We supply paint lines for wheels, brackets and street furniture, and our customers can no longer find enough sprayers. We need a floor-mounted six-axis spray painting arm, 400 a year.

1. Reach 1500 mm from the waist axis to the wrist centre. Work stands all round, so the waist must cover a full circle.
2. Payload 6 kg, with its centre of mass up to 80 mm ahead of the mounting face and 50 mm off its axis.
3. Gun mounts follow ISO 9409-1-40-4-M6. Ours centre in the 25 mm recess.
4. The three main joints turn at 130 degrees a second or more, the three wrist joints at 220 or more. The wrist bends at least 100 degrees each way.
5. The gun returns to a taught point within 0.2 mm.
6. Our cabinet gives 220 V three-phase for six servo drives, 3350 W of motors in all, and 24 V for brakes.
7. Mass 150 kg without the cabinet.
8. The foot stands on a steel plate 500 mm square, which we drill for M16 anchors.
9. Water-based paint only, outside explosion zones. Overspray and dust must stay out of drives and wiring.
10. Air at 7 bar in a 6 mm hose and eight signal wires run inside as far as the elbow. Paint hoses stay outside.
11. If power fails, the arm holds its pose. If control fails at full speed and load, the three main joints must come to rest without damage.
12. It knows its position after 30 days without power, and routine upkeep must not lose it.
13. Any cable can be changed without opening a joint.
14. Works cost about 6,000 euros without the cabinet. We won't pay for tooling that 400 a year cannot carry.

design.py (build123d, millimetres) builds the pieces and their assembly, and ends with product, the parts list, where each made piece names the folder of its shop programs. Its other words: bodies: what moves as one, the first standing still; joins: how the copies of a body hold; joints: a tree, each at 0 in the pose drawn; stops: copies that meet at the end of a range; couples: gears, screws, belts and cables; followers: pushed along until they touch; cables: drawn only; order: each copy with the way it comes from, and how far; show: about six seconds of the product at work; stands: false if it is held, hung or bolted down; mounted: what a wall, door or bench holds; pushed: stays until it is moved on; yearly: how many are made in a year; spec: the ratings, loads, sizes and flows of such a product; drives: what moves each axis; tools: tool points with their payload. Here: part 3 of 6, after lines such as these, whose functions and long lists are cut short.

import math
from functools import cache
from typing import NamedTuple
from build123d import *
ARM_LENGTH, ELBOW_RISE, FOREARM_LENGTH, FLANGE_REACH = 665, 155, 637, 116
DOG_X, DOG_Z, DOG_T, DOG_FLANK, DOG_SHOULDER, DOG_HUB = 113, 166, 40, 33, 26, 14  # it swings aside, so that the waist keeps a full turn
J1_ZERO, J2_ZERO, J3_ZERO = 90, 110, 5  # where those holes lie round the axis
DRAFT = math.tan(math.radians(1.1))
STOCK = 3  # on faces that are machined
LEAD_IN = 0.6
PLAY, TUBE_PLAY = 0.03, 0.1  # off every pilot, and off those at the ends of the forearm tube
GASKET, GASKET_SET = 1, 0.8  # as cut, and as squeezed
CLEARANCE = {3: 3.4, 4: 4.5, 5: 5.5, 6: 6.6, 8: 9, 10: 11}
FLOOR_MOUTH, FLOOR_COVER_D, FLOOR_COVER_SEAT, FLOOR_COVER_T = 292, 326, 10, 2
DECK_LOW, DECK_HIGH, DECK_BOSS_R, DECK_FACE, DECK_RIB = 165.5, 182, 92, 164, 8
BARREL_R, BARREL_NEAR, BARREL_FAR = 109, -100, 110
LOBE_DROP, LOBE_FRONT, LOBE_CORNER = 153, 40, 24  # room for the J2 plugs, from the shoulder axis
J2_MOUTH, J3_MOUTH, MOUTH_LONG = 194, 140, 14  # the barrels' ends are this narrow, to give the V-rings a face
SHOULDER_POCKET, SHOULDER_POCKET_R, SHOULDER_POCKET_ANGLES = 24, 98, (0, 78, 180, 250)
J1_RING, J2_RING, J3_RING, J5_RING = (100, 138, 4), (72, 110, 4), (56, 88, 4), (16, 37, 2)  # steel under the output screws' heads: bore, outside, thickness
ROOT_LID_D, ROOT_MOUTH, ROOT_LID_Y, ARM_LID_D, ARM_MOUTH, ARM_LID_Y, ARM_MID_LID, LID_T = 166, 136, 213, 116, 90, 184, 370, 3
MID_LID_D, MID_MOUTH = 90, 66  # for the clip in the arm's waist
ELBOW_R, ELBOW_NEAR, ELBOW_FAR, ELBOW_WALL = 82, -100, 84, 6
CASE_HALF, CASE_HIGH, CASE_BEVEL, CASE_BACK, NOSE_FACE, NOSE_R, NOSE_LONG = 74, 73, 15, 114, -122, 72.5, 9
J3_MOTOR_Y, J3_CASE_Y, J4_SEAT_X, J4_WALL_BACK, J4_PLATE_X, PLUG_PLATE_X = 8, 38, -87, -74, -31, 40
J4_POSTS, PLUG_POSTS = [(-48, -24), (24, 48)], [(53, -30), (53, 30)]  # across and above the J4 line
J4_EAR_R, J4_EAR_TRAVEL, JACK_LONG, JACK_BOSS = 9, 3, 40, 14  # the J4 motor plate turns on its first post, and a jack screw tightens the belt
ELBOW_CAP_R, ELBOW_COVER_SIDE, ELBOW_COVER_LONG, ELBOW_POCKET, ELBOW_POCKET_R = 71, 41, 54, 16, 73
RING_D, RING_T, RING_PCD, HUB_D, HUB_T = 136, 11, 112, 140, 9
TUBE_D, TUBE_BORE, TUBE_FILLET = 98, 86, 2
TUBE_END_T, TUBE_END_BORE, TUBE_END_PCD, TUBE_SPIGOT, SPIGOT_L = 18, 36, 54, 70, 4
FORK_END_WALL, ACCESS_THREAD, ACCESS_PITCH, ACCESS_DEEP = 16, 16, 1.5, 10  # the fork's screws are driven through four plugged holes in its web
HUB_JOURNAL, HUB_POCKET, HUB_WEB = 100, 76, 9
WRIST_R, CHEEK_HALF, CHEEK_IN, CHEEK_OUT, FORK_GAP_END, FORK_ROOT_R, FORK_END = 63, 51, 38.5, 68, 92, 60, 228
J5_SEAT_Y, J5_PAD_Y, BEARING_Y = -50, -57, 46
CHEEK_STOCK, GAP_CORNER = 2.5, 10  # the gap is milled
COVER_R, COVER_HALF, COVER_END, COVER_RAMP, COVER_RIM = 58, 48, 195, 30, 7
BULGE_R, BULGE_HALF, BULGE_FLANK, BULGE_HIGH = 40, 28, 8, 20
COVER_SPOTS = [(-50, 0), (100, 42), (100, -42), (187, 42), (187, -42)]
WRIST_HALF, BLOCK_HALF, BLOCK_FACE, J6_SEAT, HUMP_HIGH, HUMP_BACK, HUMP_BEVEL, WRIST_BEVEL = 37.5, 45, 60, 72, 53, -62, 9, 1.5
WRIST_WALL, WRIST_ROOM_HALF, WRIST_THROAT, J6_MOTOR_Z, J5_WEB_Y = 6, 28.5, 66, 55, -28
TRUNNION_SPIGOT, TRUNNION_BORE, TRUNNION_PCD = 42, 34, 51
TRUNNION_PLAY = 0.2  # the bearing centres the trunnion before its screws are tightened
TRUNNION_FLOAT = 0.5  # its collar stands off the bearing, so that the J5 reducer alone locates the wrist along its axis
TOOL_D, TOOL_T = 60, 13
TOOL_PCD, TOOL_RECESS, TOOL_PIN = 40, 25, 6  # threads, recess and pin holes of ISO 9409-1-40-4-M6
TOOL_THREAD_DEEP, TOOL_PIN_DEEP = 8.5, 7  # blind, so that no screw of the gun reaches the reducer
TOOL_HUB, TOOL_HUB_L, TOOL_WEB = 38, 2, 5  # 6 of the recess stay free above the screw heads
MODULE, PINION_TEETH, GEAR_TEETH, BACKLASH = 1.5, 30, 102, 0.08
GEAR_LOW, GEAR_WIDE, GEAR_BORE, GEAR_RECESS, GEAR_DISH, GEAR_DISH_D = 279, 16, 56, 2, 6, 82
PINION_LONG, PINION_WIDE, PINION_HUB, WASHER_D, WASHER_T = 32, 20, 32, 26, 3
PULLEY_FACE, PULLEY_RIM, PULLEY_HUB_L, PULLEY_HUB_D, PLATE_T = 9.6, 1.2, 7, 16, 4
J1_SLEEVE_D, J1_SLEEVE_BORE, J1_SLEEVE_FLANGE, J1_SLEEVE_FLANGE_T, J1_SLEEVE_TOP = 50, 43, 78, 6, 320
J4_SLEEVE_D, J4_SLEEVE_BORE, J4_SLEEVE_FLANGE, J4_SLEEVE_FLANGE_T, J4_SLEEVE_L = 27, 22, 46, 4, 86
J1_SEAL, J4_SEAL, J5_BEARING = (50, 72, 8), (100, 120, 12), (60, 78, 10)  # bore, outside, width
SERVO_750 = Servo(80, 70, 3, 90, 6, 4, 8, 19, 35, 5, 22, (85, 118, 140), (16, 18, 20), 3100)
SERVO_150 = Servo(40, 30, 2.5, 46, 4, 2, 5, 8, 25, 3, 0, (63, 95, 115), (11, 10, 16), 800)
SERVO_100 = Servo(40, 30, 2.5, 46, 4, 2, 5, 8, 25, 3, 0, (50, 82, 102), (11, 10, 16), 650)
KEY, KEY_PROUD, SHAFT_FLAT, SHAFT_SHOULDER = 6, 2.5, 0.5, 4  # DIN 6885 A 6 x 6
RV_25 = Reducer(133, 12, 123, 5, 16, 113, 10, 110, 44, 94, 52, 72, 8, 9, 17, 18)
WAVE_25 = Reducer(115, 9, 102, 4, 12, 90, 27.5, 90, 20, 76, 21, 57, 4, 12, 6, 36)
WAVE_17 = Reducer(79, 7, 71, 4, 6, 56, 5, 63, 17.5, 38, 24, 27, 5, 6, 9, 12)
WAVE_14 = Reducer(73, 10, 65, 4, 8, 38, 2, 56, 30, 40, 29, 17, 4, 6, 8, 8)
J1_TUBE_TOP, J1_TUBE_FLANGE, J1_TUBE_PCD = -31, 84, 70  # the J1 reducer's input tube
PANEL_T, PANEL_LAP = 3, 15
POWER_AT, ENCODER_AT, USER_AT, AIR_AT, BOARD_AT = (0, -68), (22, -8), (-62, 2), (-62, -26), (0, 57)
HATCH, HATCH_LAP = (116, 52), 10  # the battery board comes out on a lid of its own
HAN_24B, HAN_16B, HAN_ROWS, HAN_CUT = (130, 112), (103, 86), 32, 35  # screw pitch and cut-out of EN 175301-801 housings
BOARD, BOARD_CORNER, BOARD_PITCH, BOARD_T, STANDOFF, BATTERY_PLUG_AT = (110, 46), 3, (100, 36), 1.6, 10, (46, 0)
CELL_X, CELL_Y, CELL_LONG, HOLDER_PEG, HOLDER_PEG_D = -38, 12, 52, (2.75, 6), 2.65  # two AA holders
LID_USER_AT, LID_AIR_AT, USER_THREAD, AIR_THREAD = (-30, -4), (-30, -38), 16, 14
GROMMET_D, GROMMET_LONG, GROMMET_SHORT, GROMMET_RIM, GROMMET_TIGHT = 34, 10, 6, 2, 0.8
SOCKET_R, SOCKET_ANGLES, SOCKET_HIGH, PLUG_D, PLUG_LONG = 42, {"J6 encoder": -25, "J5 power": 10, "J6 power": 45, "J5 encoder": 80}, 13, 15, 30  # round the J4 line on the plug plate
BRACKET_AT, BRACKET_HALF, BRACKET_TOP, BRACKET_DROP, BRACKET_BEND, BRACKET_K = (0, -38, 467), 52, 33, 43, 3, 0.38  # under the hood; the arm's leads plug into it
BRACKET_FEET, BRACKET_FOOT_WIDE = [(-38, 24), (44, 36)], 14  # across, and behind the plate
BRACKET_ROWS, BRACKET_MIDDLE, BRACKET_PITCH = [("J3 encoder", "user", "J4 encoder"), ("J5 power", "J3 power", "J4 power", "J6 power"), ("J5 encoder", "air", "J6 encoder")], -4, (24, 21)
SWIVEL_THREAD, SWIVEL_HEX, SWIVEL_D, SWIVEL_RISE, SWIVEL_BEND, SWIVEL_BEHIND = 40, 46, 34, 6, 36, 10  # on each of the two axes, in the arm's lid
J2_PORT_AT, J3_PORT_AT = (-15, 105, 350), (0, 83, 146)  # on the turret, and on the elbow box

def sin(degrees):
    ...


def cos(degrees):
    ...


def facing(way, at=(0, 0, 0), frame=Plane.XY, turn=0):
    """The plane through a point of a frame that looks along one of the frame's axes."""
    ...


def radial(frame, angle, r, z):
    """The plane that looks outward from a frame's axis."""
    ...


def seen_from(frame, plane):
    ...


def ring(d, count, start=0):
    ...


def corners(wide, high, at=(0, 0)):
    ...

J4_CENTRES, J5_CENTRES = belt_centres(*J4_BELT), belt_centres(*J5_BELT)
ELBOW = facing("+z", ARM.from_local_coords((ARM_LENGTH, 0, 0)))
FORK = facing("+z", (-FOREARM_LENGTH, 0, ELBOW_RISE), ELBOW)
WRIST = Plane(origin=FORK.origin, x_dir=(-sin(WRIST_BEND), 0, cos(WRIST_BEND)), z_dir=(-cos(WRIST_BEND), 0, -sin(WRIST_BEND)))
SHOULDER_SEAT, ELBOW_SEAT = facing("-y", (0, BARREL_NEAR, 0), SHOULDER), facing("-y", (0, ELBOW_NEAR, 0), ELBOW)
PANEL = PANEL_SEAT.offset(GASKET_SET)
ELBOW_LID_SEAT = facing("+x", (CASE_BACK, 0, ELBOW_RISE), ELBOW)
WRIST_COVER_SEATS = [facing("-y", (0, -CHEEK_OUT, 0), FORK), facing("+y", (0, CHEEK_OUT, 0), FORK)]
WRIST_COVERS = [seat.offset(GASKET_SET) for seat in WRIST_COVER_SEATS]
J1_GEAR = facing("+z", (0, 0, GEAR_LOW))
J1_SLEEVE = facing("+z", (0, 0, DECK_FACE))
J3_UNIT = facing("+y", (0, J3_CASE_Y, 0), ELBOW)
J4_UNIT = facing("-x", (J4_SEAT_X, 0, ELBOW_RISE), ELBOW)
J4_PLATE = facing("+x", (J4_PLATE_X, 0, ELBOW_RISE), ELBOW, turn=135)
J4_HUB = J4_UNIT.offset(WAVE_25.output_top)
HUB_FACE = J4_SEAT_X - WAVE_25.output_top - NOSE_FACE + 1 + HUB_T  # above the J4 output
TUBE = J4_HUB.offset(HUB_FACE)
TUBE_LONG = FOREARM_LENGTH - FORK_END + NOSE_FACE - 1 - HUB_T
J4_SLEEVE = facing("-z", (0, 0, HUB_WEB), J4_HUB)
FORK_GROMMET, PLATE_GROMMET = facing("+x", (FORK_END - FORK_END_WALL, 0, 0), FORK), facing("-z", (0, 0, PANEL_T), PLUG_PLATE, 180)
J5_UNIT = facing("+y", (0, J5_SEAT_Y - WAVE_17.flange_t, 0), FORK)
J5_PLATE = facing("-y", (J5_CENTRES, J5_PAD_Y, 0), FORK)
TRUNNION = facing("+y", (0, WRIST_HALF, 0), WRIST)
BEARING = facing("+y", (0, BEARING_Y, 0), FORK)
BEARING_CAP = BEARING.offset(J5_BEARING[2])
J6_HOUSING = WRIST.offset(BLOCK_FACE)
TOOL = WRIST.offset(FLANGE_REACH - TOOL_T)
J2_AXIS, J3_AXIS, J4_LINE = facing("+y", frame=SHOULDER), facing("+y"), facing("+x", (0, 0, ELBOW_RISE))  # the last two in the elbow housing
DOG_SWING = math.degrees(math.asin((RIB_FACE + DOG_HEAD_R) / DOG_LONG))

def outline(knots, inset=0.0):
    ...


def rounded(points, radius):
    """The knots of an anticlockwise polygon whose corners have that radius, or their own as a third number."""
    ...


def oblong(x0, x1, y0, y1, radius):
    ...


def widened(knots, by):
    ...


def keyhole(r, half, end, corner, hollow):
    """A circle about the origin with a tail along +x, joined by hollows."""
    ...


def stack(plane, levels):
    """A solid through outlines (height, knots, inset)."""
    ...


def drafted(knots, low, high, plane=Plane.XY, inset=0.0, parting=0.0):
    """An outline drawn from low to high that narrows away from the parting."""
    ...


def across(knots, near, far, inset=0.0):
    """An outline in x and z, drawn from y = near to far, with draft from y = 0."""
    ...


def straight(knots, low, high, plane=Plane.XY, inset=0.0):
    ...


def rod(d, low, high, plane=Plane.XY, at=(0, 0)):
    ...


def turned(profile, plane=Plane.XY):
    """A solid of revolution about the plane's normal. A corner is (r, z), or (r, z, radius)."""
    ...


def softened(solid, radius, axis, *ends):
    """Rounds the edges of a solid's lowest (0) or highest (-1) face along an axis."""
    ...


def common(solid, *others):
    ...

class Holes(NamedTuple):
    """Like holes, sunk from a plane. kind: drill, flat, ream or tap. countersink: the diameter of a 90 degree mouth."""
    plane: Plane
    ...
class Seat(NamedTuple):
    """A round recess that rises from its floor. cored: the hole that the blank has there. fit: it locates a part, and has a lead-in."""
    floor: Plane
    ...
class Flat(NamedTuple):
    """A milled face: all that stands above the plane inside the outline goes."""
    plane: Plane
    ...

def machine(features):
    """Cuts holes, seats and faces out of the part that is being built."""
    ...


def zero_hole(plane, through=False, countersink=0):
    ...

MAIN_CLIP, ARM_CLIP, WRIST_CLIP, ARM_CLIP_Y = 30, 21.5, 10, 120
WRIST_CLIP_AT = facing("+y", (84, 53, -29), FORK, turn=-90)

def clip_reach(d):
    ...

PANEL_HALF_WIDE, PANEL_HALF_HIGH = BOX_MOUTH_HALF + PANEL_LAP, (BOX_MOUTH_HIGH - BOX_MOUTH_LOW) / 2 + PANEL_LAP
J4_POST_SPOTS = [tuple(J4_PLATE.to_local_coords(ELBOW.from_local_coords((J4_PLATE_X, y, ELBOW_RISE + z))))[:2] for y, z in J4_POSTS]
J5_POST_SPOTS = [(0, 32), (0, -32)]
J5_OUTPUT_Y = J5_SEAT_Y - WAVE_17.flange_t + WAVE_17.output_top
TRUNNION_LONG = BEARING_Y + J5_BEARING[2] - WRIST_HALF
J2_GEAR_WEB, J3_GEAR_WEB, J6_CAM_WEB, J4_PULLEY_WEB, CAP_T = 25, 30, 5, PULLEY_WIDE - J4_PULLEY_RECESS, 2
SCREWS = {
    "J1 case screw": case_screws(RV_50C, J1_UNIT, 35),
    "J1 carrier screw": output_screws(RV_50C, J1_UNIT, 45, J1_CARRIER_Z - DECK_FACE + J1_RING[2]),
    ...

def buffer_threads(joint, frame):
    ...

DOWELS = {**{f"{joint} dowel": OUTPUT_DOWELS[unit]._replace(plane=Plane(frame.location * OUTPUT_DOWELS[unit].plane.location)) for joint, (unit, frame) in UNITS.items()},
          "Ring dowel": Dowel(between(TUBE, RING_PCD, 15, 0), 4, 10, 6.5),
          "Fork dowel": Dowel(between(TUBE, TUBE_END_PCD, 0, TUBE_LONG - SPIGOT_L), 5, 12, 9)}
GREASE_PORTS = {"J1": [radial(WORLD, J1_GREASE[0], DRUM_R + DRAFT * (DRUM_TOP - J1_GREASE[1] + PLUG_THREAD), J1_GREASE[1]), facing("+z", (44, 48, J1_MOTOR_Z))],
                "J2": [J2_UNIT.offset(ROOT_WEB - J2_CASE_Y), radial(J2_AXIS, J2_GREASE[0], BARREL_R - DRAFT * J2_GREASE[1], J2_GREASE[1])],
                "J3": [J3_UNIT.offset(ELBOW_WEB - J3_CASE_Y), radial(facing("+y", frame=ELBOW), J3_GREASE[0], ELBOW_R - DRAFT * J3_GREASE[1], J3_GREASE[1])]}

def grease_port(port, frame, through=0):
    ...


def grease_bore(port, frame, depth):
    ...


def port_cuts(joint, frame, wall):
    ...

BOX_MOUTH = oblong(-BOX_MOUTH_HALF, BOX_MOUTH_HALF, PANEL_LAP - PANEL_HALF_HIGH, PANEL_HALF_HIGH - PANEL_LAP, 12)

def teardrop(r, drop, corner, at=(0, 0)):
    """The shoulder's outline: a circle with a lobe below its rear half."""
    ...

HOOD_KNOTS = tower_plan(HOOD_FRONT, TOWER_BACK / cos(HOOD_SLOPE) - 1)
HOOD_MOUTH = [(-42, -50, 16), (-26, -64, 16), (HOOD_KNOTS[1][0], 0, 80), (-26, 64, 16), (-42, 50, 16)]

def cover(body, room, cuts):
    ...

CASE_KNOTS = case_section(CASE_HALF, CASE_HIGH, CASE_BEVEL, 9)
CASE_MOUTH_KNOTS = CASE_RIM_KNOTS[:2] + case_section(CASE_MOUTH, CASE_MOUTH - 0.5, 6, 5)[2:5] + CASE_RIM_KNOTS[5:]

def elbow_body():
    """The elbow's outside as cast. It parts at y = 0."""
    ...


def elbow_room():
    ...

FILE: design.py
ELBOW_CUTS = {
    "cover seat": Flat(seen_from(ELBOW, ELBOW_SEAT), [(0, 0, ELBOW_R + 2)]),
    "J3 motor seat": Seat(facing("-y", (0, J3_MOTOR_Y, 0)), 116, STOCK + 1, 64),
    "J3 motor pilot": Seat(facing("-y", (0, J3_CASE_Y - RV_25.pilot_long, 0)), SERVO_750.pilot, J3_CASE_Y - RV_25.pilot_long - J3_MOTOR_Y, 64, True),
    "J3 motor threads": SCREWS["J3 motor screw"].tapped(ELBOW),
    "cover threads": SCREWS["Elbow cover screw"].tapped(ELBOW),
    "barrel end": Flat(J3_AXIS.offset(ELBOW_FAR), [(0, 0, ELBOW_R + 2)]),
    "J3 flange seat": Seat(seen_from(ELBOW, J3_UNIT), 137, STOCK + 1, 107),
    "J3 pilot": Seat(seen_from(ELBOW, J3_UNIT.offset(-RV_25.pilot_long - 1)), RV_25.pilot, RV_25.pilot_long + 1, 64, True),
    "J3 case threads": SCREWS["J3 case screw"].tapped(ELBOW),
    "nose": Flat(facing("-x", (NOSE_FACE, 0, ELBOW_RISE)), [(0, 0, NOSE_R + 2)]),
    "seal seat": Seat(facing("-x", (NOSE_FACE + J4_SEAL[2] + 0.5, 0, ELBOW_RISE)), J4_SEAL[1], J4_SEAL[2] + 0.5, 114, True),
    "J4 flange seat": Seat(seen_from(ELBOW, J4_UNIT), WAVE_25.flange + 2, J4_SEAT_X - NOSE_FACE - J4_SEAL[2], 84),
    "J4 pilot": Seat(facing("-x", (J4_WALL_BACK + 1, 0, ELBOW_RISE)), WAVE_25.pilot, J4_WALL_BACK + 1 - J4_SEAT_X, 84, True),
    "J4 case threads": SCREWS["J4 case screw"].tapped(ELBOW),
    "lid seat": Flat(seen_from(ELBOW, ELBOW_LID_SEAT), oblong(-80, 80, -80, 80, 3)),
    "lid threads": SCREWS["Elbow lid screw"].tapped(ELBOW),
    "motor plate seats": Holes(J4_LINE.offset(J4_PLATE_X + STOCK + 1), J4_POSTS, 24, STOCK + 1, "flat", False),
    "motor plate threads": SCREWS["J4 plate screw"].tapped(ELBOW),
    "plug plate seats": Holes(J4_LINE.offset(PLUG_PLATE_X + STOCK + 1), PLUG_POSTS, 20, STOCK + 1, "flat", False),
    "plug plate threads": SCREWS["Plug plate screw"].tapped(ELBOW),
    "barrel mouth": Seat(J3_AXIS.offset(ELBOW_FAR - MOUTH_LONG - 5), J3_MOUTH, MOUTH_LONG + 5, J3_MOUTH - 4),
    **port_cuts("Elbow", ELBOW, J3_PORT_AT[1] - CASE_HALF + ELBOW_WALL + 1),
    **buffer_threads("Elbow", ELBOW),
    "jack thread": SCREWS["Jack screw"].tapped(ELBOW, JACK_BOSS),
    "grease port": grease_port(GREASE_PORTS["J3"][1], ELBOW),
    "grease bore": grease_bore(GREASE_PORTS["J3"][1], ELBOW, ELBOW_R - SERVO_750.pilot / 2 + 2),
    "J3 zero hole": zero_hole(radial(J3_AXIS, J3_ZERO, ELBOW_R - 1.3, ELBOW_FAR - 8)),
    "J4 zero hole": zero_hole(radial(J4_LINE, 0, NOSE_R, NOSE_FACE + 4)),
}


def make_elbow_housing():
    with BuildPart() as housing:
        add(elbow_body())
        add(elbow_room(), mode=Mode.SUBTRACT)
        machine(ELBOW_CUTS.values())
    return housing.part


# ================================================================ forearm tube: z from the J4 hub to the fork
TUBE_OUTSIDE = [(RING_D / 2, 0), (RING_D / 2, RING_T - 1), (RING_D / 2 - 1, RING_T), (TUBE_D / 2, RING_T, TUBE_FILLET), (TUBE_D / 2, TUBE_LONG - 0.5), (TUBE_D / 2 - 0.5, TUBE_LONG)]
TUBE_PILOT = TUBE_BORE + 3
TUBE_CUTS = {
    "hub pilot": Seat(facing("-z", (0, 0, SPIGOT_L + 0.5)), TUBE_PILOT, SPIGOT_L + 0.5, TUBE_BORE, True),
    "fork pilot": Seat(facing("+z", (0, 0, TUBE_LONG - SPIGOT_L)), TUBE_SPIGOT, SPIGOT_L, TUBE_END_BORE, True),
    "ring screw holes": SCREWS["Ring screw"].clear(TUBE),
    "fork threads": SCREWS["Fork screw"].tapped(TUBE, TUBE_END_T - SPIGOT_L),
    "ring dowel hole": DOWELS["Ring dowel"].slipped(TUBE),
    "fork dowel hole": DOWELS["Fork dowel"].pressed(TUBE),
}


def tube_room():
    seat = TUBE_LONG - TUBE_END_T
    return turned([(0, -STOCK), (TUBE_BORE / 2, -STOCK), (TUBE_BORE / 2, seat, 6), (TUBE_END_BORE / 2, seat), (TUBE_END_BORE / 2, TUBE_LONG + STOCK), (0, TUBE_LONG + STOCK)])


def make_forearm_tube():
    with BuildPart() as tube:
        add(turned([(0, 0), *TUBE_OUTSIDE, (0, TUBE_LONG)]))
        add(tube_room(), mode=Mode.SUBTRACT)
        machine(TUBE_CUTS.values())
    return tube.part


# ================================================================ fork: x from the wrist centre to the tube
J4_AXIS = facing("+x")
CHEEK_KNOTS = keyhole(WRIST_R, CHEEK_HALF, COVER_END + 45, 8, 25)
COVER_KNOTS = keyhole(COVER_R, COVER_HALF, COVER_END, 6, 20)
COVER_RECESS = keyhole(COVER_R - 15, COVER_HALF - 13, COVER_END - 14, 6, 10)
POCKET_KNOTS = keyhole(COVER_R - 6, COVER_HALF - 6, COVER_END - 7, 8, 14)


@cache
def fork_body():
    """The fork's outside as cast. It parts at z = 0."""
    side, end = CHEEK_OUT + STOCK, FORK_END + SPIGOT_L + STOCK
    with BuildPart() as body:
        add(softened(straight(CHEEK_KNOTS, -side + 0.5, side - 0.5, Plane.XZ), 5, Axis.Y, 0, -1))
        add(drafted(oblong(-90, 300, -side + 0.6, side - 0.6, 5), -70, 70), mode=Mode.INTERSECT)
        add(turned([(0, -80), (110, -80), (110, COVER_END - 20), (86, COVER_END + 2), (FORK_ROOT_R - 4, COVER_END + 25), (0, COVER_END + 25)], J4_AXIS), mode=Mode.INTERSECT)
        for way in (1, -1):  # the scoops behind the gap
            scoop = [(FORK_GAP_END - 10, 29 * way), (185, (CHEEK_HALF + 1) * way), (FORK_GAP_END - 10, (CHEEK_HALF + 8) * way)][::way]
            add(common(straight(rounded(scoop, 1), -50, 50, Plane.XZ), drafted(oblong(60, 220, -CHEEK_IN, CHEEK_IN, 3), *sorted((20 * way, 70 * way)), inset=-1.4, parting=70 * way)), mode=Mode.SUBTRACT)
        gap = oblong(-100, FORK_GAP_END - CHEEK_STOCK, CHEEK_STOCK - CHEEK_IN + 0.5, CHEEK_IN - CHEEK_STOCK - 0.5, GAP_CORNER - CHEEK_STOCK)
        add(stack(Plane.XY, [(-70, gap, -70 * DRAFT), (0, gap, 0), (70, gap, -70 * DRAFT)]), mode=Mode.SUBTRACT)
        add(turned([(0, 130), (36, 130), (FORK_ROOT_R, 195, 40), (FORK_ROOT_R, FORK_END - 8, 8), (TUBE_D / 2 - 1, FORK_END + STOCK), (TUBE_SPIGOT / 2 + STOCK, FORK_END + STOCK + 0.5), (TUBE_SPIGOT / 2 + STOCK, end - 0.8), (0, end)], J4_AXIS))
    return body.part


@cache
def fork_room():
    side, floor = CHEEK_OUT + STOCK, CHEEK_IN + 7.5
    with BuildPart() as near:
        add(straight(POCKET_KNOTS, floor, side, Plane.XZ))
        add(rod(2 * WRIST_R - 16, floor - 1, -J5_SEAT_Y + 2, Plane.XZ), mode=Mode.SUBTRACT)
        for x, z in J5_POST_SPOTS:
            add(straight([(J5_CENTRES, z, 7), (J5_CENTRES, 1.6 * z, 6.5)], floor - 1, STOCK - J5_PAD_Y, Plane.XZ), mode=Mode.SUBTRACT)
    with BuildPart() as far:
        add(straight(POCKET_KNOTS, -side, -floor, Plane.XZ))
        add(rod(2 * WRIST_R - 16, -BEARING_CAP.origin.Y - 2, 1 - floor, Plane.XZ), mode=Mode.SUBTRACT)
        add(straight(oblong(-3, clip_reach(WRIST_CLIP) + 6, -6, 6, 5), -8, 0, seen_from(FORK, WRIST_CLIP_AT)), mode=Mode.SUBTRACT)
    with BuildPart() as room:
        add([near.part, far.part])
        for x, z in COVER_SPOTS:
            outward = (x - 12, z) if x < 0 else (x, z * 1.3)
            add(straight([(x, z, 6), (*outward, 6.5)], -side, side, Plane.XZ), mode=Mode.SUBTRACT)
        add(rod(WAVE_17.body - 6, CHEEK_IN - 5, side, Plane.XZ))
        add(rod(J5_BEARING[1] - 6, -side, 5 - CHEEK_IN, Plane.XZ))
        add(straight(oblong(106, 182, -28, 28, 5), -side + 8, side - 8, Plane.XZ))
        wall, cored = FORK_END - FORK_END_WALL, GROMMET_D / 2 - STOCK
        add(turned([(0, 160), (30, 160), (FORK_ROOT_R - 12, 200, 12), (FORK_ROOT_R - 12, wall, 6), (cored, wall), (cored, FORK_END + 12), (0, FORK_END + 12)], J4_AXIS))
    return room.part


ACCESS = facing("-x", (FORK_GAP_END, 0, 0))
FORK_CUTS = {
    "gap": Flat(Plane.XY.offset(-70), oblong(-100, FORK_GAP_END, -CHEEK_IN, CHEEK_IN, GAP_CORNER), 140),
    "near face": Flat(seen_from(FORK, WRIST_COVER_SEATS[0]), oblong(-70, 240, -70, 70, 3)),
    "J5 flange seat": Seat(facing("-y", (0, J5_SEAT_Y, 0)), WAVE_17.flange + 3, STOCK, WAVE_17.body - 6),
    "J5 pilot": Seat(facing("-y", (0, 1 - CHEEK_IN, 0)), WAVE_17.body, 1 - CHEEK_IN - J5_SEAT_Y, WAVE_17.body - 6, True),
    "J5 case threads": SCREWS["J5 case screw"].tapped(FORK, CHEEK_STOCK + 0.5 - CHEEK_IN - J5_SEAT_Y),
    "motor plate seats": Holes(seen_from(FORK, J5_PLATE.offset(STOCK + 1)), J5_POST_SPOTS, 20, STOCK + 1, "flat", False),
    "motor plate threads": SCREWS["J5 plate screw"].tapped(FORK),
    "near cover threads": SCREWS["Near cover screw"].tapped(FORK),
    "far face": Flat(seen_from(FORK, WRIST_COVER_SEATS[1]), oblong(-70, 240, -70, 70, 3)),
    "bearing cap seat": Seat(seen_from(FORK, BEARING_CAP), 86, STOCK, J5_BEARING[1] - 6),
    "bearing cap spot faces": Holes(seen_from(FORK, WRIST_COVER_SEATS[1]), SCREWS["Bearing cap screw"].spots, 16, CHEEK_OUT - BEARING_CAP.origin.Y, "flat", False),
    "bearing seat": Seat(seen_from(FORK, BEARING), J5_BEARING[1], J5_BEARING[2], J5_BEARING[1] - 6, True),
    "bearing cap threads": SCREWS["Bearing cap screw"].tapped(FORK),
    "clip thread": SCREWS["Wrist clip screw"].tapped(FORK),
    "far cover threads": SCREWS["Far cover screw"].tapped(FORK),
    "spigot end": Flat(J4_AXIS.offset(FORK_END + SPIGOT_L), [(0, 0, FORK_ROOT_R)]),
    "grommet seat": Seat(seen_from(FORK, FORK_GROMMET).offset(-1), GROMMET_D, FORK_END_WALL + SPIGOT_L + 1, GROMMET_D - 2 * STOCK, True),
    "access threads": Holes(ACCESS, SCREWS["Fork screw"].spots, ACCESS_THREAD, 2 * ACCESS_DEEP, "tap", pitch=ACCESS_PITCH),
    "screw holes": SCREWS["Fork screw"].clear(FORK),
    "dowel hole": DOWELS["Fork dowel"].slipped(FORK),
    "zero hole": zero_hole(facing("-z", (0, CHEEK_IN + 6, -WRIST_R))),
}


def make_fork():
    spigot = (TUBE_SPIGOT - TUBE_PLAY) / 2
    with BuildPart() as fork:
        add(fork_body())
        add(fork_room(), mode=Mode.SUBTRACT)
        machine(FORK_CUTS.values())
        add(turned([(spigot, FORK_END - 0.1), (FORK_ROOT_R + 2, FORK_END - 0.1), (FORK_ROOT_R + 2, FORK_END + 10), (spigot - LEAD_IN, FORK_END + 10), (spigot - LEAD_IN, FORK_END + SPIGOT_L), (spigot, FORK_END + SPIGOT_L - LEAD_IN)], J4_AXIS), mode=Mode.SUBTRACT)
    return fork.part


# ================================================================ wrist covers
@cache
def wrist_cover_shell():
    """The cover's outside as cast, and its cored hollow."""
    panel = keyhole(BULGE_R, BULGE_HALF, COVER_END + 30, 12, 9)
    ramp = lambda drop: straight(rounded([(-90, -9), (COVER_END + 1 - drop * 2, -9), (COVER_END + 1 - drop * 2, COVER_RIM - 1 - drop), (COVER_END - COVER_RAMP - 12 - drop / 2, BULGE_HIGH + 1 - drop), (-90, BULGE_HIGH + 1 - drop)], 1), -70, 70, Plane.XZ)
    with BuildPart() as body:
        add(common(softened(stack(Plane.XY, [(2, panel, -2.5), (BULGE_HIGH, panel, BULGE_FLANK)]), 3, Axis.Z, -1), ramp(0), drafted(COVER_KNOTS, -STOCK, 25, inset=0.5)))
        add(softened(drafted(COVER_KNOTS, -STOCK, COVER_RIM, parting=-STOCK), 2, Axis.Z, -1))
    with BuildPart() as room:
        add(drafted(COVER_RECESS, -STOCK, 3, parting=-STOCK))
        inside = keyhole(BULGE_R, BULGE_HALF, COVER_END - 16, 14, 9)
        add(common(stack(Plane.XY, [(2, inside, 2), (BULGE_HIGH - 3.5, inside, BULGE_FLANK + 1.5)]), ramp(4)))
    return body.part, room.part


WRIST_COVER_CUTS = {
    "rim": Flat(facing("-z"), oblong(-70, 210, -70, 70, 5)),
    "screw holes": SCREWS["Near cover screw"].clear(WRIST_COVERS[0]),
    "screw seats": SCREWS["Near cover screw"].sunk(WRIST_COVERS[0], COVER_RIM - 2),
}


def make_wrist_cover():
    return cover(*wrist_cover_shell(), WRIST_COVER_CUTS)


# ================================================================ wrist body: z along the tool, y along the bend axis
@cache
def wrist_body_outside():
    """The wrist body as cast. It parts at y = 0."""
    side = WRIST_HALF + 2
    hump = lambda drop: rounded([(0, HUMP_BACK - 1.5 + drop), (HUMP_HIGH - 4 - drop, HUMP_BACK + drop), (HUMP_HIGH - drop, HUMP_BACK + 5 + drop), (HUMP_HIGH - drop, -10), (0, -10)], 2)
    bevelled = lambda knots, bevel: stack(Plane.XZ, [(y, knots(max(abs(y) - WRIST_HALF + bevel, 0)), DRAFT * abs(y)) for y in (-side, bevel - WRIST_HALF, 0, WRIST_HALF - bevel, side)])
    with BuildPart() as body:
        add(bevelled(lambda drop: [(0, 0, WRIST_R - drop)], WRIST_BEVEL))  # the bevel leads it into the fork
        add(across(oblong(-BLOCK_HALF - 0.4, BLOCK_HALF + 0.4, 10, BLOCK_FACE + STOCK + 1, 2), -side, side))
        add(bevelled(hump, HUMP_BEVEL))
    return body.part


@cache
def wrist_room():
    half = WRIST_ROOM_HALF
    with BuildPart() as room:
        add(softened(rod(2 * (WRIST_R - WRIST_WALL - 1), -half, half, Plane.XZ), 4, Axis.Y, 0, -1))
        add(softened(straight(oblong(0, HUMP_HIGH - WRIST_WALL - 1, HUMP_BACK + WRIST_WALL + 1, 0, 6), 1 - half, half - 1, Plane.XZ), 4, Axis.Y, 0, -1))
        add(rod(44, -J5_WEB_Y - 2, half + 1, Plane.XZ), mode=Mode.SUBTRACT)
        add(rod(WRIST_THROAT - 6, 40, BLOCK_FACE + STOCK + 2))
        add(rod(TRUNNION_SPIGOT - 6, -WRIST_HALF - 2, 0, Plane.XZ))
    return room.part


THROAT_CORD, THROAT_RING_DEEP = 1.5, 1.1
WRIST_CUTS = {
    "near face": Flat(facing("-y", (0, -WRIST_HALF, 0)), oblong(-80, 80, -80, 80, 3)),
    "J5 recess": Seat(facing("-y", (0, J5_OUTPUT_Y, 0)), WAVE_17.output, WRIST_HALF + J5_OUTPUT_Y, 0, True),
    "J5 screw holes": SCREWS["J5 output screw"].clear(WRIST)._replace(plane=seen_from(WRIST, facing("-z", frame=J5_UNIT.offset(WAVE_17.output_top)))),
    "far face": Flat(facing("+y", (0, WRIST_HALF, 0)), oblong(-80, 80, -80, 80, 3)),
    "trunnion pilot": Seat(facing("+y", (0, WRIST_ROOM_HALF - 1, 0)), TRUNNION_SPIGOT, WRIST_HALF - WRIST_ROOM_HALF + 1, TRUNNION_SPIGOT - 6, True),
    "J5 screw seat": Seat(facing("+y", (0, J5_WEB_Y, 0)), J5_RING[1] + 1, STOCK),
    "trunnion threads": SCREWS["Trunnion screw"].tapped(WRIST, WRIST_HALF - WRIST_ROOM_HALF),
    "front face": Flat(Plane.XY.offset(BLOCK_FACE), oblong(-60, 60, -50, 50, 3)),
    "throat": Seat(Plane.XY.offset(38), WRIST_THROAT, BLOCK_FACE - 38 - THROAT_RING_DEEP, WRIST_THROAT - 6, True),
    "O-ring recess": Seat(Plane.XY.offset(BLOCK_FACE - THROAT_RING_DEEP), WRIST_THROAT + 4, THROAT_RING_DEEP, WRIST_THROAT - 6),
    "J6 housing threads": SCREWS["J6 housing screw"].tapped(WRIST),
    "dowel hole": DOWELS["J5 dowel"].slipped(WRIST)._replace(depth=J5_WEB_Y - J5_OUTPUT_Y, through=True),
    "zero hole": zero_hole(facing("-x", (-WRIST_R, WRIST_HALF - 6, 0))),
}


def make_wrist_body():
    with BuildPart() as body:
        add(wrist_body_outside())
        add(wrist_room(), mode=Mode.SUBTRACT)
        machine(WRIST_CUTS.values())
    return body.part


# ================================================================ turned pieces: half sections, as (r, z) corners
def shaft(d, play=PLAY):
    """The radius of a pilot that goes into a bore of that size."""
    return (d - play) / 2


def lathe_piece(outside, inside, cuts):
    with BuildPart() as piece:
        with BuildSketch(Plane.XZ):
            with BuildLine():
                Polyline(*outside, *reversed(inside), close=True)
            make_face()
        revolve(axis=Axis.Z)
        machine(cuts.values())
    return piece.part


def bore(d, low, high):
    """A through bore with a lead-in at each end."""
    return [(d / 2 + LEAD_IN, low), (d / 2, low + LEAD_IN), (d / 2, high - LEAD_IN), (d / 2 + LEAD_IN, high)]


HUB_SPIGOT_L = 3
HUB_TOP, HUB_SPIGOT_R = HUB_FACE + SPIGOT_L, shaft(TUBE_PILOT, TUBE_PLAY)
HUB_OUTSIDE = [(shaft(WAVE_25.bore) - LEAD_IN, -HUB_SPIGOT_L), (shaft(WAVE_25.bore), LEAD_IN - HUB_SPIGOT_L), (shaft(WAVE_25.bore), 0), (HUB_JOURNAL / 2 - 0.8, 0), (HUB_JOURNAL / 2, 2),
               (HUB_JOURNAL / 2, HUB_FACE - HUB_T), (HUB_D / 2 - 0.5, HUB_FACE - HUB_T), (HUB_D / 2, HUB_FACE - HUB_T + 0.5), (HUB_D / 2, HUB_FACE - 1), (HUB_D / 2 - 1, HUB_FACE),
               (HUB_SPIGOT_R, HUB_FACE), (HUB_SPIGOT_R, HUB_TOP - LEAD_IN), (HUB_SPIGOT_R - LEAD_IN, HUB_TOP)]
HUB_INSIDE = [*bore(J4_SLEEVE_D, -HUB_SPIGOT_L, HUB_WEB), (HUB_POCKET / 2, HUB_WEB), (HUB_POCKET / 2, HUB_TOP - LEAD_IN), (HUB_POCKET / 2 + LEAD_IN, HUB_TOP)]
HUB_CUTS = {"output screw holes": SCREWS["J4 output screw"].clear(J4_HUB), "sleeve threads": SCREWS["J4 sleeve screw"].tapped(J4_HUB), "ring threads": SCREWS["Ring screw"].tapped(J4_HUB, HUB_T),
            "output dowel hole": DOWELS["J4 dowel"].slipped(J4_HUB), "ring dowel hole": DOWELS["Ring dowel"].pressed(J4_HUB), "zero hole": zero_hole(radial(Plane.XY, 0, HUB_D / 2, HUB_FACE - HUB_T / 2))}


def make_j4_hub():
    return lathe_piece(HUB_OUTSIDE, HUB_INSIDE, HUB_CUTS)


def sleeve_section(d, bore_d, flange, flange_t, long):
    """A flanged tube whose mouths are flared for the cables."""
    outside = [(flange / 2 - 0.5, -flange_t), (flange / 2, 0.5 - flange_t), (flange / 2, -0.5), (flange / 2 - 0.5, 0), (shaft(d), 0), (shaft(d), long - 3), (shaft(d) - 1, long)]
    return outside, [(bore_d / 2 + 2, -flange_t), (bore_d / 2, 2 - flange_t), (bore_d / 2, long - 1.5), (bore_d / 2 + 0.8, long)]


J1_SLEEVE_SECTION = sleeve_section(J1_SLEEVE_D, J1_SLEEVE_BORE, J1_SLEEVE_FLANGE, J1_SLEEVE_FLANGE_T, J1_SLEEVE_TOP - DECK_FACE)
J4_SLEEVE_SECTION = sleeve_section(J4_SLEEVE_D - 0.07, J4_SLEEVE_BORE, J4_SLEEVE_FLANGE, J4_SLEEVE_FLANGE_T, J4_SLEEVE_L)
J1_SLEEVE_CUTS = {"screw holes": SCREWS["J1 sleeve screw"].clear(J1_SLEEVE)}
J4_SLEEVE_CUTS = {"screw holes": SCREWS["J4 sleeve screw"].clear(J4_SLEEVE)}


def make_j1_sleeve():
    return lathe_piece(*J1_SLEEVE_SECTION, J1_SLEEVE_CUTS)


def make_j4_sleeve():
    return lathe_piece(*J4_SLEEVE_SECTION, J4_SLEEVE_CUTS)


TRUNNION_IN, TRUNNION_COLLAR = 8, 65
TRUNNION_THROAT, TRUNNION_LEDGE = 40, 6.5  # the grommet sits deep, which leaves the J6 leads room for a wide bend
TRUNNION_STEP, TRUNNION_SPIGOT_R = BEARING_Y - WRIST_HALF - TRUNNION_FLOAT, shaft(TRUNNION_SPIGOT, TRUNNION_PLAY)
TRUNNION_OUTSIDE = [(TRUNNION_SPIGOT_R - LEAD_IN, -TRUNNION_IN), (TRUNNION_SPIGOT_R, LEAD_IN - TRUNNION_IN), (TRUNNION_SPIGOT_R, 0), (TRUNNION_COLLAR / 2 - 0.5, 0), (TRUNNION_COLLAR / 2, 0.5),
                    (TRUNNION_COLLAR / 2, TRUNNION_STEP), (J5_BEARING[0] / 2, TRUNNION_STEP), (J5_BEARING[0] / 2, TRUNNION_LONG - LEAD_IN), (J5_BEARING[0] / 2 - LEAD_IN, TRUNNION_LONG)]
TRUNNION_INSIDE = [(TRUNNION_BORE / 2 + 1.5, -TRUNNION_IN), (TRUNNION_BORE / 2, 1.5 - TRUNNION_IN), *bore(TRUNNION_BORE, -TRUNNION_IN, TRUNNION_LEDGE)[2:],
                   (TRUNNION_THROAT / 2, TRUNNION_LEDGE), (TRUNNION_THROAT / 2, TRUNNION_LONG - 1), (TRUNNION_THROAT / 2 + 1, TRUNNION_LONG)]
TRUNNION_CUTS = {"screw holes": SCREWS["Trunnion screw"].clear(TRUNNION)}


def make_trunnion():
    return lathe_piece(TRUNNION_OUTSIDE, TRUNNION_INSIDE, TRUNNION_CUTS)


TOOL_SPIGOT_END, TOOL_FLOOR = -TOOL_HUB_L - HUB_SPIGOT_L, TOOL_WEB - TOOL_HUB_L
TOOL_OUTSIDE = [(shaft(WAVE_14.bore) - LEAD_IN, TOOL_SPIGOT_END), (shaft(WAVE_14.bore), TOOL_SPIGOT_END + LEAD_IN), (shaft(WAVE_14.bore), -TOOL_HUB_L), (TOOL_HUB / 2 - 0.5, -TOOL_HUB_L), (TOOL_HUB / 2, 0.5 - TOOL_HUB_L),
                (TOOL_HUB / 2, 0), (TOOL_D / 2 - 0.5, 0), (TOOL_D / 2, 0.5), (TOOL_D / 2, TOOL_T - 1), (TOOL_D / 2 - 1, TOOL_T)]
TOOL_INSIDE = [(0, TOOL_SPIGOT_END), (0, TOOL_FLOOR), (TOOL_RECESS / 2, TOOL_FLOOR), (TOOL_RECESS / 2, TOOL_T - LEAD_IN), (TOOL_RECESS / 2 + LEAD_IN, TOOL_T)]
TOOL_CUTS = {"screw holes": SCREWS["Tool flange screw"].clear(TOOL),
             "tool threads": Holes(Plane.XY.offset(TOOL_T), ring(TOOL_PCD, 4, 45), 6, TOOL_THREAD_DEEP, "tap", False),
             "pin holes": Holes(Plane.XY.offset(TOOL_T), ring(TOOL_PCD, 2), TOOL_PIN, TOOL_PIN_DEEP, "ream", False),
             "dowel hole": DOWELS["J6 dowel"].slipped(TOOL),
             "zero hole": zero_hole(facing("+y", (0, TOOL_D / 2, TOOL_T / 2)))}


def make_tool_flange():
    return lathe_piece(TOOL_OUTSIDE, TOOL_INSIDE, TOOL_CUTS)


# ================================================================ J1 gears
def involute_wheel(teeth):
    """The outline of a spur gear with 20 degree flanks and a tooth on +x."""
    pitch = MODULE * teeth / 2
    base, tip, root = pitch * cos(20), pitch + MODULE, pitch - 1.25 * MODULE
    unwound = lambda r: math.degrees(math.tan(math.acos(min(base / r, 1))) - math.acos(min(base / r, 1)))
    half = lambda r: math.degrees((math.pi * MODULE / 2 - BACKLASH) / (2 * pitch)) + unwound(pitch) - unwound(r)
    polar = lambda r, angle: (r * cos(angle), r * sin(angle))
    radii = [root + (tip - root) * k / 5 for k in range(6)]
    edges = []
    for k in range(teeth):
        at, step = 360 * k / teeth, 360 / teeth
        edges += [Edge.make_spline([Vector(polar(r, at - half(r))) for r in radii]),
                  Edge.make_three_point_arc(polar(tip, at - half(tip)), polar(tip, at), polar(tip, at + half(tip))),
                  Edge.make_spline([Vector(polar(r, at + half(r))) for r in reversed(radii)]),
                  Edge.make_three_point_arc(polar(root, at + half(root)), polar(root, at + step / 2), polar(root, at + step - half(root)))]
    return Face(Wire(edges))


def tip_radius(teeth):
    return MODULE * (teeth + 2) / 2


def keyway(shaft_d, low, high):
    """DIN 6885 keyway of a hub, toward +x."""
    return Pos(0, -KEY / 2, low) * Solid.make_box(shaft_d / 2 + KEYWAY, KEY, high - low)


KEYWAY = 2.8
PINION_STEP = PINION_LONG - PINION_WIDE
PINION_OUTSIDE = [(PINION_HUB / 2 - 0.5, 0), (PINION_HUB / 2, 0.5), (PINION_HUB / 2, PINION_STEP), (tip_radius(PINION_TEETH), PINION_STEP), (tip_radius(PINION_TEETH), PINION_LONG - 1), (tip_radius(PINION_TEETH) - 1, PINION_LONG)]
PINION_INSIDE = bore(SERVO_750.shaft, 0, PINION_LONG)
GEAR_INSIDE = [(J1_TUBE_FLANGE / 2 + LEAD_IN, 0), (J1_TUBE_FLANGE / 2, LEAD_IN), (J1_TUBE_FLANGE / 2, GEAR_RECESS), *bore(GEAR_BORE, GEAR_RECESS, GEAR_WIDE - GEAR_DISH),
               (GEAR_DISH_D / 2, GEAR_WIDE - GEAR_DISH), (GEAR_DISH_D / 2, GEAR_WIDE - LEAD_IN), (GEAR_DISH_D / 2 + LEAD_IN, GEAR_WIDE)]
GEAR_CUTS = {"screw holes": SCREWS["Centre gear screw"].clear(J1_GEAR)}


def make_pinion():
    with BuildPart() as pinion:
        add(lathe_piece(PINION_OUTSIDE, PINION_INSIDE, {}))
        extrude(involute_wheel(PINION_TEETH), PINION_LONG, dir=(0, 0, 1), mode=Mode.INTERSECT)
        add(keyway(SERVO_750.shaft, 0, PINION_LONG), mode=Mode.SUBTRACT)
    return pinion.part


def make_centre_gear():
    with BuildPart() as gear:
        extrude(involute_wheel(GEAR_TEETH), GEAR_WIDE, dir=(0, 0, 1))
        add(turned([(0, 0), *GEAR_INSIDE, (0, GEAR_WIDE)]), mode=Mode.SUBTRACT)
        machine(GEAR_CUTS.values())
    return gear.part


# ================================================================ J6 housing: between the J6 motor and its reducer
J6_BLOCK, J6_CORNER, J6_BORE = J6_SEAT - BLOCK_FACE, 3, 22
J6_SPIGOT = BLOCK_FACE - J6_MOTOR_Z
J6_KNOTS = oblong(-BLOCK_HALF, BLOCK_HALF, -WRIST_HALF, WRIST_HALF, J6_CORNER)
J6_HOUSING_CUTS = {
    "reducer pilot": Seat(Plane.XY.offset(J6_BLOCK - WAVE_14.pilot_long - 1), WAVE_14.pilot, WAVE_14.pilot_long + 1, J6_BORE, True),
    "screw holes": SCREWS["J6 housing screw"].clear(J6_HOUSING),
    "counterbores": SCREWS["J6 housing screw"].sunk(J6_HOUSING, 4.5),
    "reducer threads": SCREWS["J6 case screw"].tapped(J6_HOUSING),
    "motor pilot": Seat(facing("-z", (0, 0, J6_BLOCK - WAVE_14.pilot_long)), SERVO_100.pilot, J6_BLOCK - WAVE_14.pilot_long + J6_SPIGOT, J6_BORE, True),
    "motor threads": SCREWS["J6 motor screw"].tapped(J6_HOUSING),
    "zero hole": zero_hole(facing("+y", (0, WRIST_HALF, J6_BLOCK / 2))),
}


def make_j6_housing():
    spigot = shaft(WRIST_THROAT)
    with BuildPart() as housing:
        extrude(outline(J6_KNOTS), J6_BLOCK, dir=(0, 0, 1))
        add(turned([(0, -J6_SPIGOT), (spigot - LEAD_IN, -J6_SPIGOT), (spigot, LEAD_IN - J6_SPIGOT), (spigot, 0), (0, 0)]))
        machine(J6_HOUSING_CUTS.values())
    return housing.part


# ================================================================ plates, lids and gaskets
class Blank(NamedTuple):
    """A flat piece: its outline, drawn in by inset, the openings that are cut with it, and the holes that are drilled or tapped afterwards."""
    knots: list
    thick: float
    windows: list
    tapped: tuple = ()
    inset: float = 0


def flat_piece(blank):
    with BuildPart() as piece:
        with BuildSketch():
            add(outline(blank.knots, blank.inset))
            add([outline(window) for window in blank.windows], mode=Mode.SUBTRACT)
        extrude(amount=blank.thick)
        machine(blank.tapped)
    return piece.part


def screw_holes(*names):
    return [[(x, y, CLEARANCE[SCREWS[name].size] / 2)] for name in names for x, y in SCREWS[name].spots]


def tension_slots(name, travel=2):
    """The motor's plate moves each way to tighten its belt."""
    r = CLEARANCE[SCREWS[name].size] / 2
    return [[(x - travel, y, r), (x + travel, y, r)] for x, y in SCREWS[name].spots]


def ear(r, at, angle):
    """The knots with which a round opening of radius r goes round a screw that lies at from its middle."""
    hollow, blend = 7, 4
    apart = math.degrees(math.acos((at ** 2 + (r - blend + 0.05) ** 2 - (hollow + blend + 0.05) ** 2) / (2 * at * (r - blend + 0.05))))
    before, after = (((r - blend + 0.05) * cos(a), (r - blend + 0.05) * sin(a), blend) for a in (angle - apart, angle + apart))
    return [before, (at * cos(angle), at * sin(angle), -hollow), after]


def clamp_ring(size, name):
    return Blank([(0, 0, size[1] / 2)], size[2], [[(0, 0, size[0] / 2)], *screw_holes(name)])


def han_window(size, at):
    return oblong(at[0] - size[1] / 2, at[0] + size[1] / 2, at[1] - HAN_CUT / 2, at[1] + HAN_CUT / 2, 2)


def fitting_holes(user_at, air_at):
    return [[(*user_at, USER_THREAD / 2 + 0.2)], [(*air_at, AIR_THREAD / 2 + 0.2)]]


PANEL_KNOTS = oblong(-PANEL_HALF_WIDE, PANEL_HALF_WIDE, -PANEL_HALF_HIGH, PANEL_HALF_HIGH, 8)
J4_EAR_X, J4_EAR_Y = J4_POST_SPOTS[0]

J4_PLATE_KNOTS = [(J4_EAR_X, -J4_EAR_Y, J4_EAR_R), (J4_CENTRES, -SERVO_150.circle / 2, 6), (J4_CENTRES, 0, 20), (J4_CENTRES, SERVO_150.circle / 2, 6), (J4_EAR_X, J4_EAR_Y, J4_EAR_R), (0, 0, -22)]
J5_PLATE_KNOTS = rounded([(23, -23), (23, 23), (9, 39), (-9, 39), (-23, 23), (-23, -23), (-9, -39), (9, -39)], 4)
CAP_BORE, CAP_D = 74, 85
CAP_KNOTS = [knot for a in range(45, 360, 90) for knot in ((0, 0, CAP_D / 2), (46.6 * cos(a - 12.5), 46.6 * sin(a - 12.5), -4), (45 * cos(a), 45 * sin(a), 6), (46.6 * cos(a + 12.5), 46.6 * sin(a + 12.5), -4))]

HATCH_KNOTS = oblong(-HATCH[0] / 2, HATCH[0] / 2, -HATCH[1] / 2, HATCH[1] / 2, 2)
BATTERY_LID_KNOTS = oblong(-HATCH[0] / 2 - HATCH_LAP, HATCH[0] / 2 + HATCH_LAP, -HATCH[1] / 2 - HATCH_LAP, HATCH[1] / 2 + HATCH_LAP, 5)
SOCKET_SPOTS = {lead: (SOCKET_R * cos(angle), SOCKET_R * sin(angle)) for lead, angle in SOCKET_ANGLES.items()}
GASKET_RIM, SHOULDER_RIM = 8, teardrop(BARREL_R, LOBE_DROP, LOBE_CORNER)  # the motor covers' gaskets reach this far in
SHOULDER_OPENING = widened(SHOULDER_RIM, -GASKET_RIM)
SHOULDER_OPENING[:2] = [knot for angle in SHOULDER_POCKET_ANGLES for knot in (*ear(BARREL_R - GASKET_RIM, SHOULDER_POCKET_R, angle), SHOULDER_OPENING[0])][:-2]
ELBOW_OPENING = [knot for angle in range(0, 360, 90) for knot in (*ear(ELBOW_R - GASKET_RIM, ELBOW_POCKET_R, angle), (0, 0, ELBOW_R - GASKET_RIM))]
BRACKET_SPOTS = {lead: (BRACKET_MIDDLE + (k - (len(row) - 1) / 2) * BRACKET_PITCH[0], (n - 1) * BRACKET_PITCH[1]) for n, row in enumerate(BRACKET_ROWS) for k, lead in enumerate(row)}
BRACKET_KNEE, BRACKET_ALLOWANCE = BRACKET_DROP - PANEL_T - BRACKET_BEND, math.pi / 2 * (BRACKET_BEND + BRACKET_K * PANEL_T)
BRACKET_HOLES = [(x, BRACKET_KNEE + BRACKET_ALLOWANCE + behind - BRACKET_BEND) for x, behind in BRACKET_FEET]  # in the flat
bracket_foot = lambda x, y: [(x + side * BRACKET_FOOT_WIDE / 2, end) for side, end in ((1, BRACKET_TOP), (1, y + 6), (-1, y + 6), (-1, BRACKET_TOP))]
BRACKET_KNOTS = rounded([(-BRACKET_HALF, -BRACKET_TOP), (30, -BRACKET_TOP), (BRACKET_FEET[1][0] + BRACKET_FOOT_WIDE / 2, -10), *bracket_foot(*BRACKET_HOLES[1])[1:], *bracket_foot(*BRACKET_HOLES[0]), (-BRACKET_HALF, BRACKET_TOP)], 3)

FLOOR_COVER_BLANK = Blank([(0, 0, FLOOR_COVER_D / 2)], FLOOR_COVER_T, screw_holes("Floor cover screw"))
CONNECTOR_PLATE_BLANK = Blank(PANEL_KNOTS, PANEL_T, [*screw_holes("Connector plate screw", "Connector screw"), *fitting_holes(USER_AT, AIR_AT), han_window(HAN_24B, POWER_AT), han_window(HAN_16B, ENCODER_AT),
                                                     [(x + BOARD_AT[0], y + BOARD_AT[1], r) for x, y, r in HATCH_KNOTS]], (SCREWS["Battery lid screw"].tapped(PANEL, PANEL_T),))
BATTERY_LID_BLANK = Blank(BATTERY_LID_KNOTS, PANEL_T, screw_holes("Battery lid screw", "Standoff screw"))
BRACKET_BLANK = Blank(BRACKET_KNOTS, PANEL_T, [*([(*at, CLEARANCE[5] / 2)] for at in BRACKET_HOLES), *([(*at, (AIR_THREAD if lead == "air" else USER_THREAD) / 2 + 0.2)] for lead, at in BRACKET_SPOTS.items())])
J1_RING_BLANK, J2_RING_BLANK, J3_RING_BLANK, J5_RING_BLANK = clamp_ring(J1_RING, "J1 carrier screw"), clamp_ring(J2_RING, "J2 output screw"), clamp_ring(J3_RING, "J3 output screw"), clamp_ring(J5_RING, "J5 output screw")
ROOT_LID_BLANK = Blank([(0, 0, ROOT_LID_D / 2)], LID_T, [[(0, 0, SWIVEL_THREAD / 2 + 0.2)], *screw_holes("Root lid screw")])
MID_LID_BLANK = Blank([(0, 0, MID_LID_D / 2)], LID_T, screw_holes("Middle lid screw"))
ARM_LID_BLANK = Blank([(0, 0, ARM_LID_D / 2)], LID_T, [[(0, 0, SWIVEL_THREAD / 2 + 0.2)], *screw_holes("Top lid screw")])
ELBOW_LID_BLANK = Blank(CASE_KNOTS, LID_T, [*screw_holes("Elbow lid screw"), *fitting_holes(LID_USER_AT, LID_AIR_AT)], inset=0.3)
PLUG_PLATE_BLANK = Blank([*((*at, 7) for at in PLUG_POSTS), (*SOCKET_SPOTS["J5 encoder"], 12.5), (-16, 30, -9), (0, 0, GROMMET_D / 2 + 5)], PANEL_T,
                         [*screw_holes("Plug plate screw"), [(0, 0, GROMMET_D / 2)], *([(*at, USER_THREAD / 2 + 0.2)] for at in SOCKET_SPOTS.values())])
J4_PLATE_BLANK = Blank(J4_PLATE_KNOTS, PLATE_T, [[(J4_CENTRES, 0, SERVO_150.pilot / 2 + 0.1)], screw_holes("J4 plate screw")[0], tension_slots("J4 plate screw", J4_EAR_TRAVEL)[1]],
                       (SCREWS["J4 motor screw"].tapped(J4_PLATE, PLATE_T),))
J5_PLATE_BLANK = Blank(J5_PLATE_KNOTS, PLATE_T, [[(0, 0, SERVO_100.pilot / 2 + 0.1)], *tension_slots("J5 plate screw")], (SCREWS["J5 motor screw"].tapped(J5_PLATE, PLATE_T),))
BEARING_CAP_BLANK = Blank(CAP_KNOTS, CAP_T, [[(0, 0, CAP_BORE / 2)], *screw_holes("Bearing cap screw")])
WASHER_BLANK = Blank([(0, 0, WASHER_D / 2)], WASHER_T, screw_holes("Pinion screw"))
CONNECTOR_GASKET_BLANK = Blank(PANEL_KNOTS, GASKET, [BOX_MOUTH, *screw_holes("Connector plate screw")])
HOOD_GASKET_BLANK = Blank(HOOD_KNOTS, GASKET, [HOOD_MOUTH, *screw_holes("Hood screw")], inset=0.5)
ROOT_GASKET_BLANK = Blank([(0, 0, ROOT_LID_D / 2)], GASKET, [[(0, 0, ROOT_MOUTH / 2)], *screw_holes("Root lid screw")])
MID_GASKET_BLANK = Blank([(0, 0, MID_LID_D / 2)], GASKET, [[(0, 0, MID_MOUTH / 2)], *screw_holes("Middle lid screw")])
ARM_GASKET_BLANK = Blank([(0, 0, ARM_LID_D / 2)], GASKET, [[(0, 0, ARM_MOUTH / 2)], *screw_holes("Top lid screw")])
ELBOW_GASKET_BLANK = Blank(CASE_KNOTS, GASKET, [CASE_MOUTH_KNOTS, *screw_holes("Elbow lid screw")], inset=0.3)
WRIST_GASKET_BLANK = Blank(COVER_KNOTS, GASKET, [COVER_RECESS, *screw_holes("Near cover screw")], inset=0.3)
FLOOR_GASKET_BLANK = Blank([(0, 0, FLOOR_COVER_D / 2)], GASKET, [[(0, 0, FLOOR_MOUTH / 2)], *screw_holes("Floor cover screw")])
BATTERY_GASKET_BLANK = Blank(BATTERY_LID_KNOTS, GASKET, [HATCH_KNOTS, *screw_holes("Battery lid screw")])
SHOULDER_COVER_GASKET_BLANK = Blank(SHOULDER_RIM, GASKET, [SHOULDER_OPENING, *screw_holes("Shoulder cover screw")], inset=2)
ELBOW_COVER_GASKET_BLANK = Blank([(0, 0, ELBOW_R)], GASKET, [ELBOW_OPENING, *screw_holes("Elbow cover screw")], inset=2)
HOLDER_PEGS = [[(CELL_X + CELL_LONG / 2 + end * (CELL_LONG / 2 - HOLDER_PEG[0]), y - end * HOLDER_PEG[1], HOLDER_PEG_D / 2)] for y in (CELL_Y, -CELL_Y) for end in (1, -1)]
BATTERY_BOARD_BLANK = Blank(oblong(-BOARD[0] / 2, BOARD[0] / 2, -BOARD[1] / 2, BOARD[1] / 2, BOARD_CORNER), BOARD_T, [*([(x, y, 1.6)] for x, y in corners(*BOARD_PITCH)), *HOLDER_PEGS])


def make_floor_cover():
    return flat_piece(FLOOR_COVER_BLANK)


def make_connector_plate():
    return flat_piece(CONNECTOR_PLATE_BLANK)


def make_root_lid():
    return flat_piece(ROOT_LID_BLANK)


def make_middle_lid():
    return flat_piece(MID_LID_BLANK)


def make_arm_lid():
    return flat_piece(ARM_LID_BLANK)


def make_elbow_lid():
    return flat_piece(ELBOW_LID_BLANK)


def make_plug_plate():
    return flat_piece(PLUG_PLATE_BLANK)


def make_j4_motor_plate():
    return flat_piece(J4_PLATE_BLANK)


def make_j5_motor_plate():
    return flat_piece(J5_PLATE_BLANK)


def make_bearing_cap():
    return flat_piece(BEARING_CAP_BLANK)


def make_pinion_washer():
    return flat_piece(WASHER_BLANK)


def make_connector_gasket():
    return flat_piece(CONNECTOR_GASKET_BLANK)


def make_hood_gasket():
    return flat_piece(HOOD_GASKET_BLANK)


def make_root_gasket():
    return flat_piece(ROOT_GASKET_BLANK)


def make_middle_gasket():
    return flat_piece(MID_GASKET_BLANK)


def make_arm_gasket():
    return flat_piece(ARM_GASKET_BLANK)


def make_elbow_gasket():
    return flat_piece(ELBOW_GASKET_BLANK)


def make_wrist_gasket():
    return flat_piece(WRIST_GASKET_BLANK)


def make_floor_gasket():
    return flat_piece(FLOOR_GASKET_BLANK)


def make_battery_gasket():
    return flat_piece(BATTERY_GASKET_BLANK)


def make_shoulder_cover_gasket():
    return flat_piece(SHOULDER_COVER_GASKET_BLANK)


def make_elbow_cover_gasket():
    return flat_piece(ELBOW_COVER_GASKET_BLANK)


def make_battery_lid():
    return flat_piece(BATTERY_LID_BLANK)


def make_plug_bracket():
    """An upright plate whose two feet are bent back."""
    flat, knee = flat_piece(BRACKET_BLANK), Axis((0, BRACKET_KNEE, -BRACKET_BEND), (-1, 0, 0))
    feet = split(flat, facing("+y", (0, BRACKET_KNEE + BRACKET_ALLOWANCE, 0))).translate((0, -BRACKET_ALLOWANCE, 0))
    with BuildPart() as bracket:
        add(flat)
        split(bisect_by=facing("-y", (0, BRACKET_KNEE, 0)))
        revolve(bracket.faces().group_by(Axis.Y)[-1], knee, 90)
        add(feet.rotate(knee, 90))
    return bracket.part


def make_j1_clamp_ring():
    return flat_piece(J1_RING_BLANK)


def make_j2_clamp_ring():
    return flat_piece(J2_RING_BLANK)


def make_j3_clamp_ring():
    return flat_piece(J3_RING_BLANK)


def make_j5_clamp_ring():
    return flat_piece(J5_RING_BLANK)


def make_battery_board():
    return flat_piece(BATTERY_BOARD_BLANK)


# ================================================================ stop dog: y from the pin to the head
def on_flank(along, inside):
    """A point along the dog's flank from the pin's level, and inside it."""
    return (DOG_FLANK - inside) * cos(DOG_SWING) - along * sin(DOG_SWING), (DOG_FLANK - inside) * sin(DOG_SWING) + along * cos(DOG_SWING)
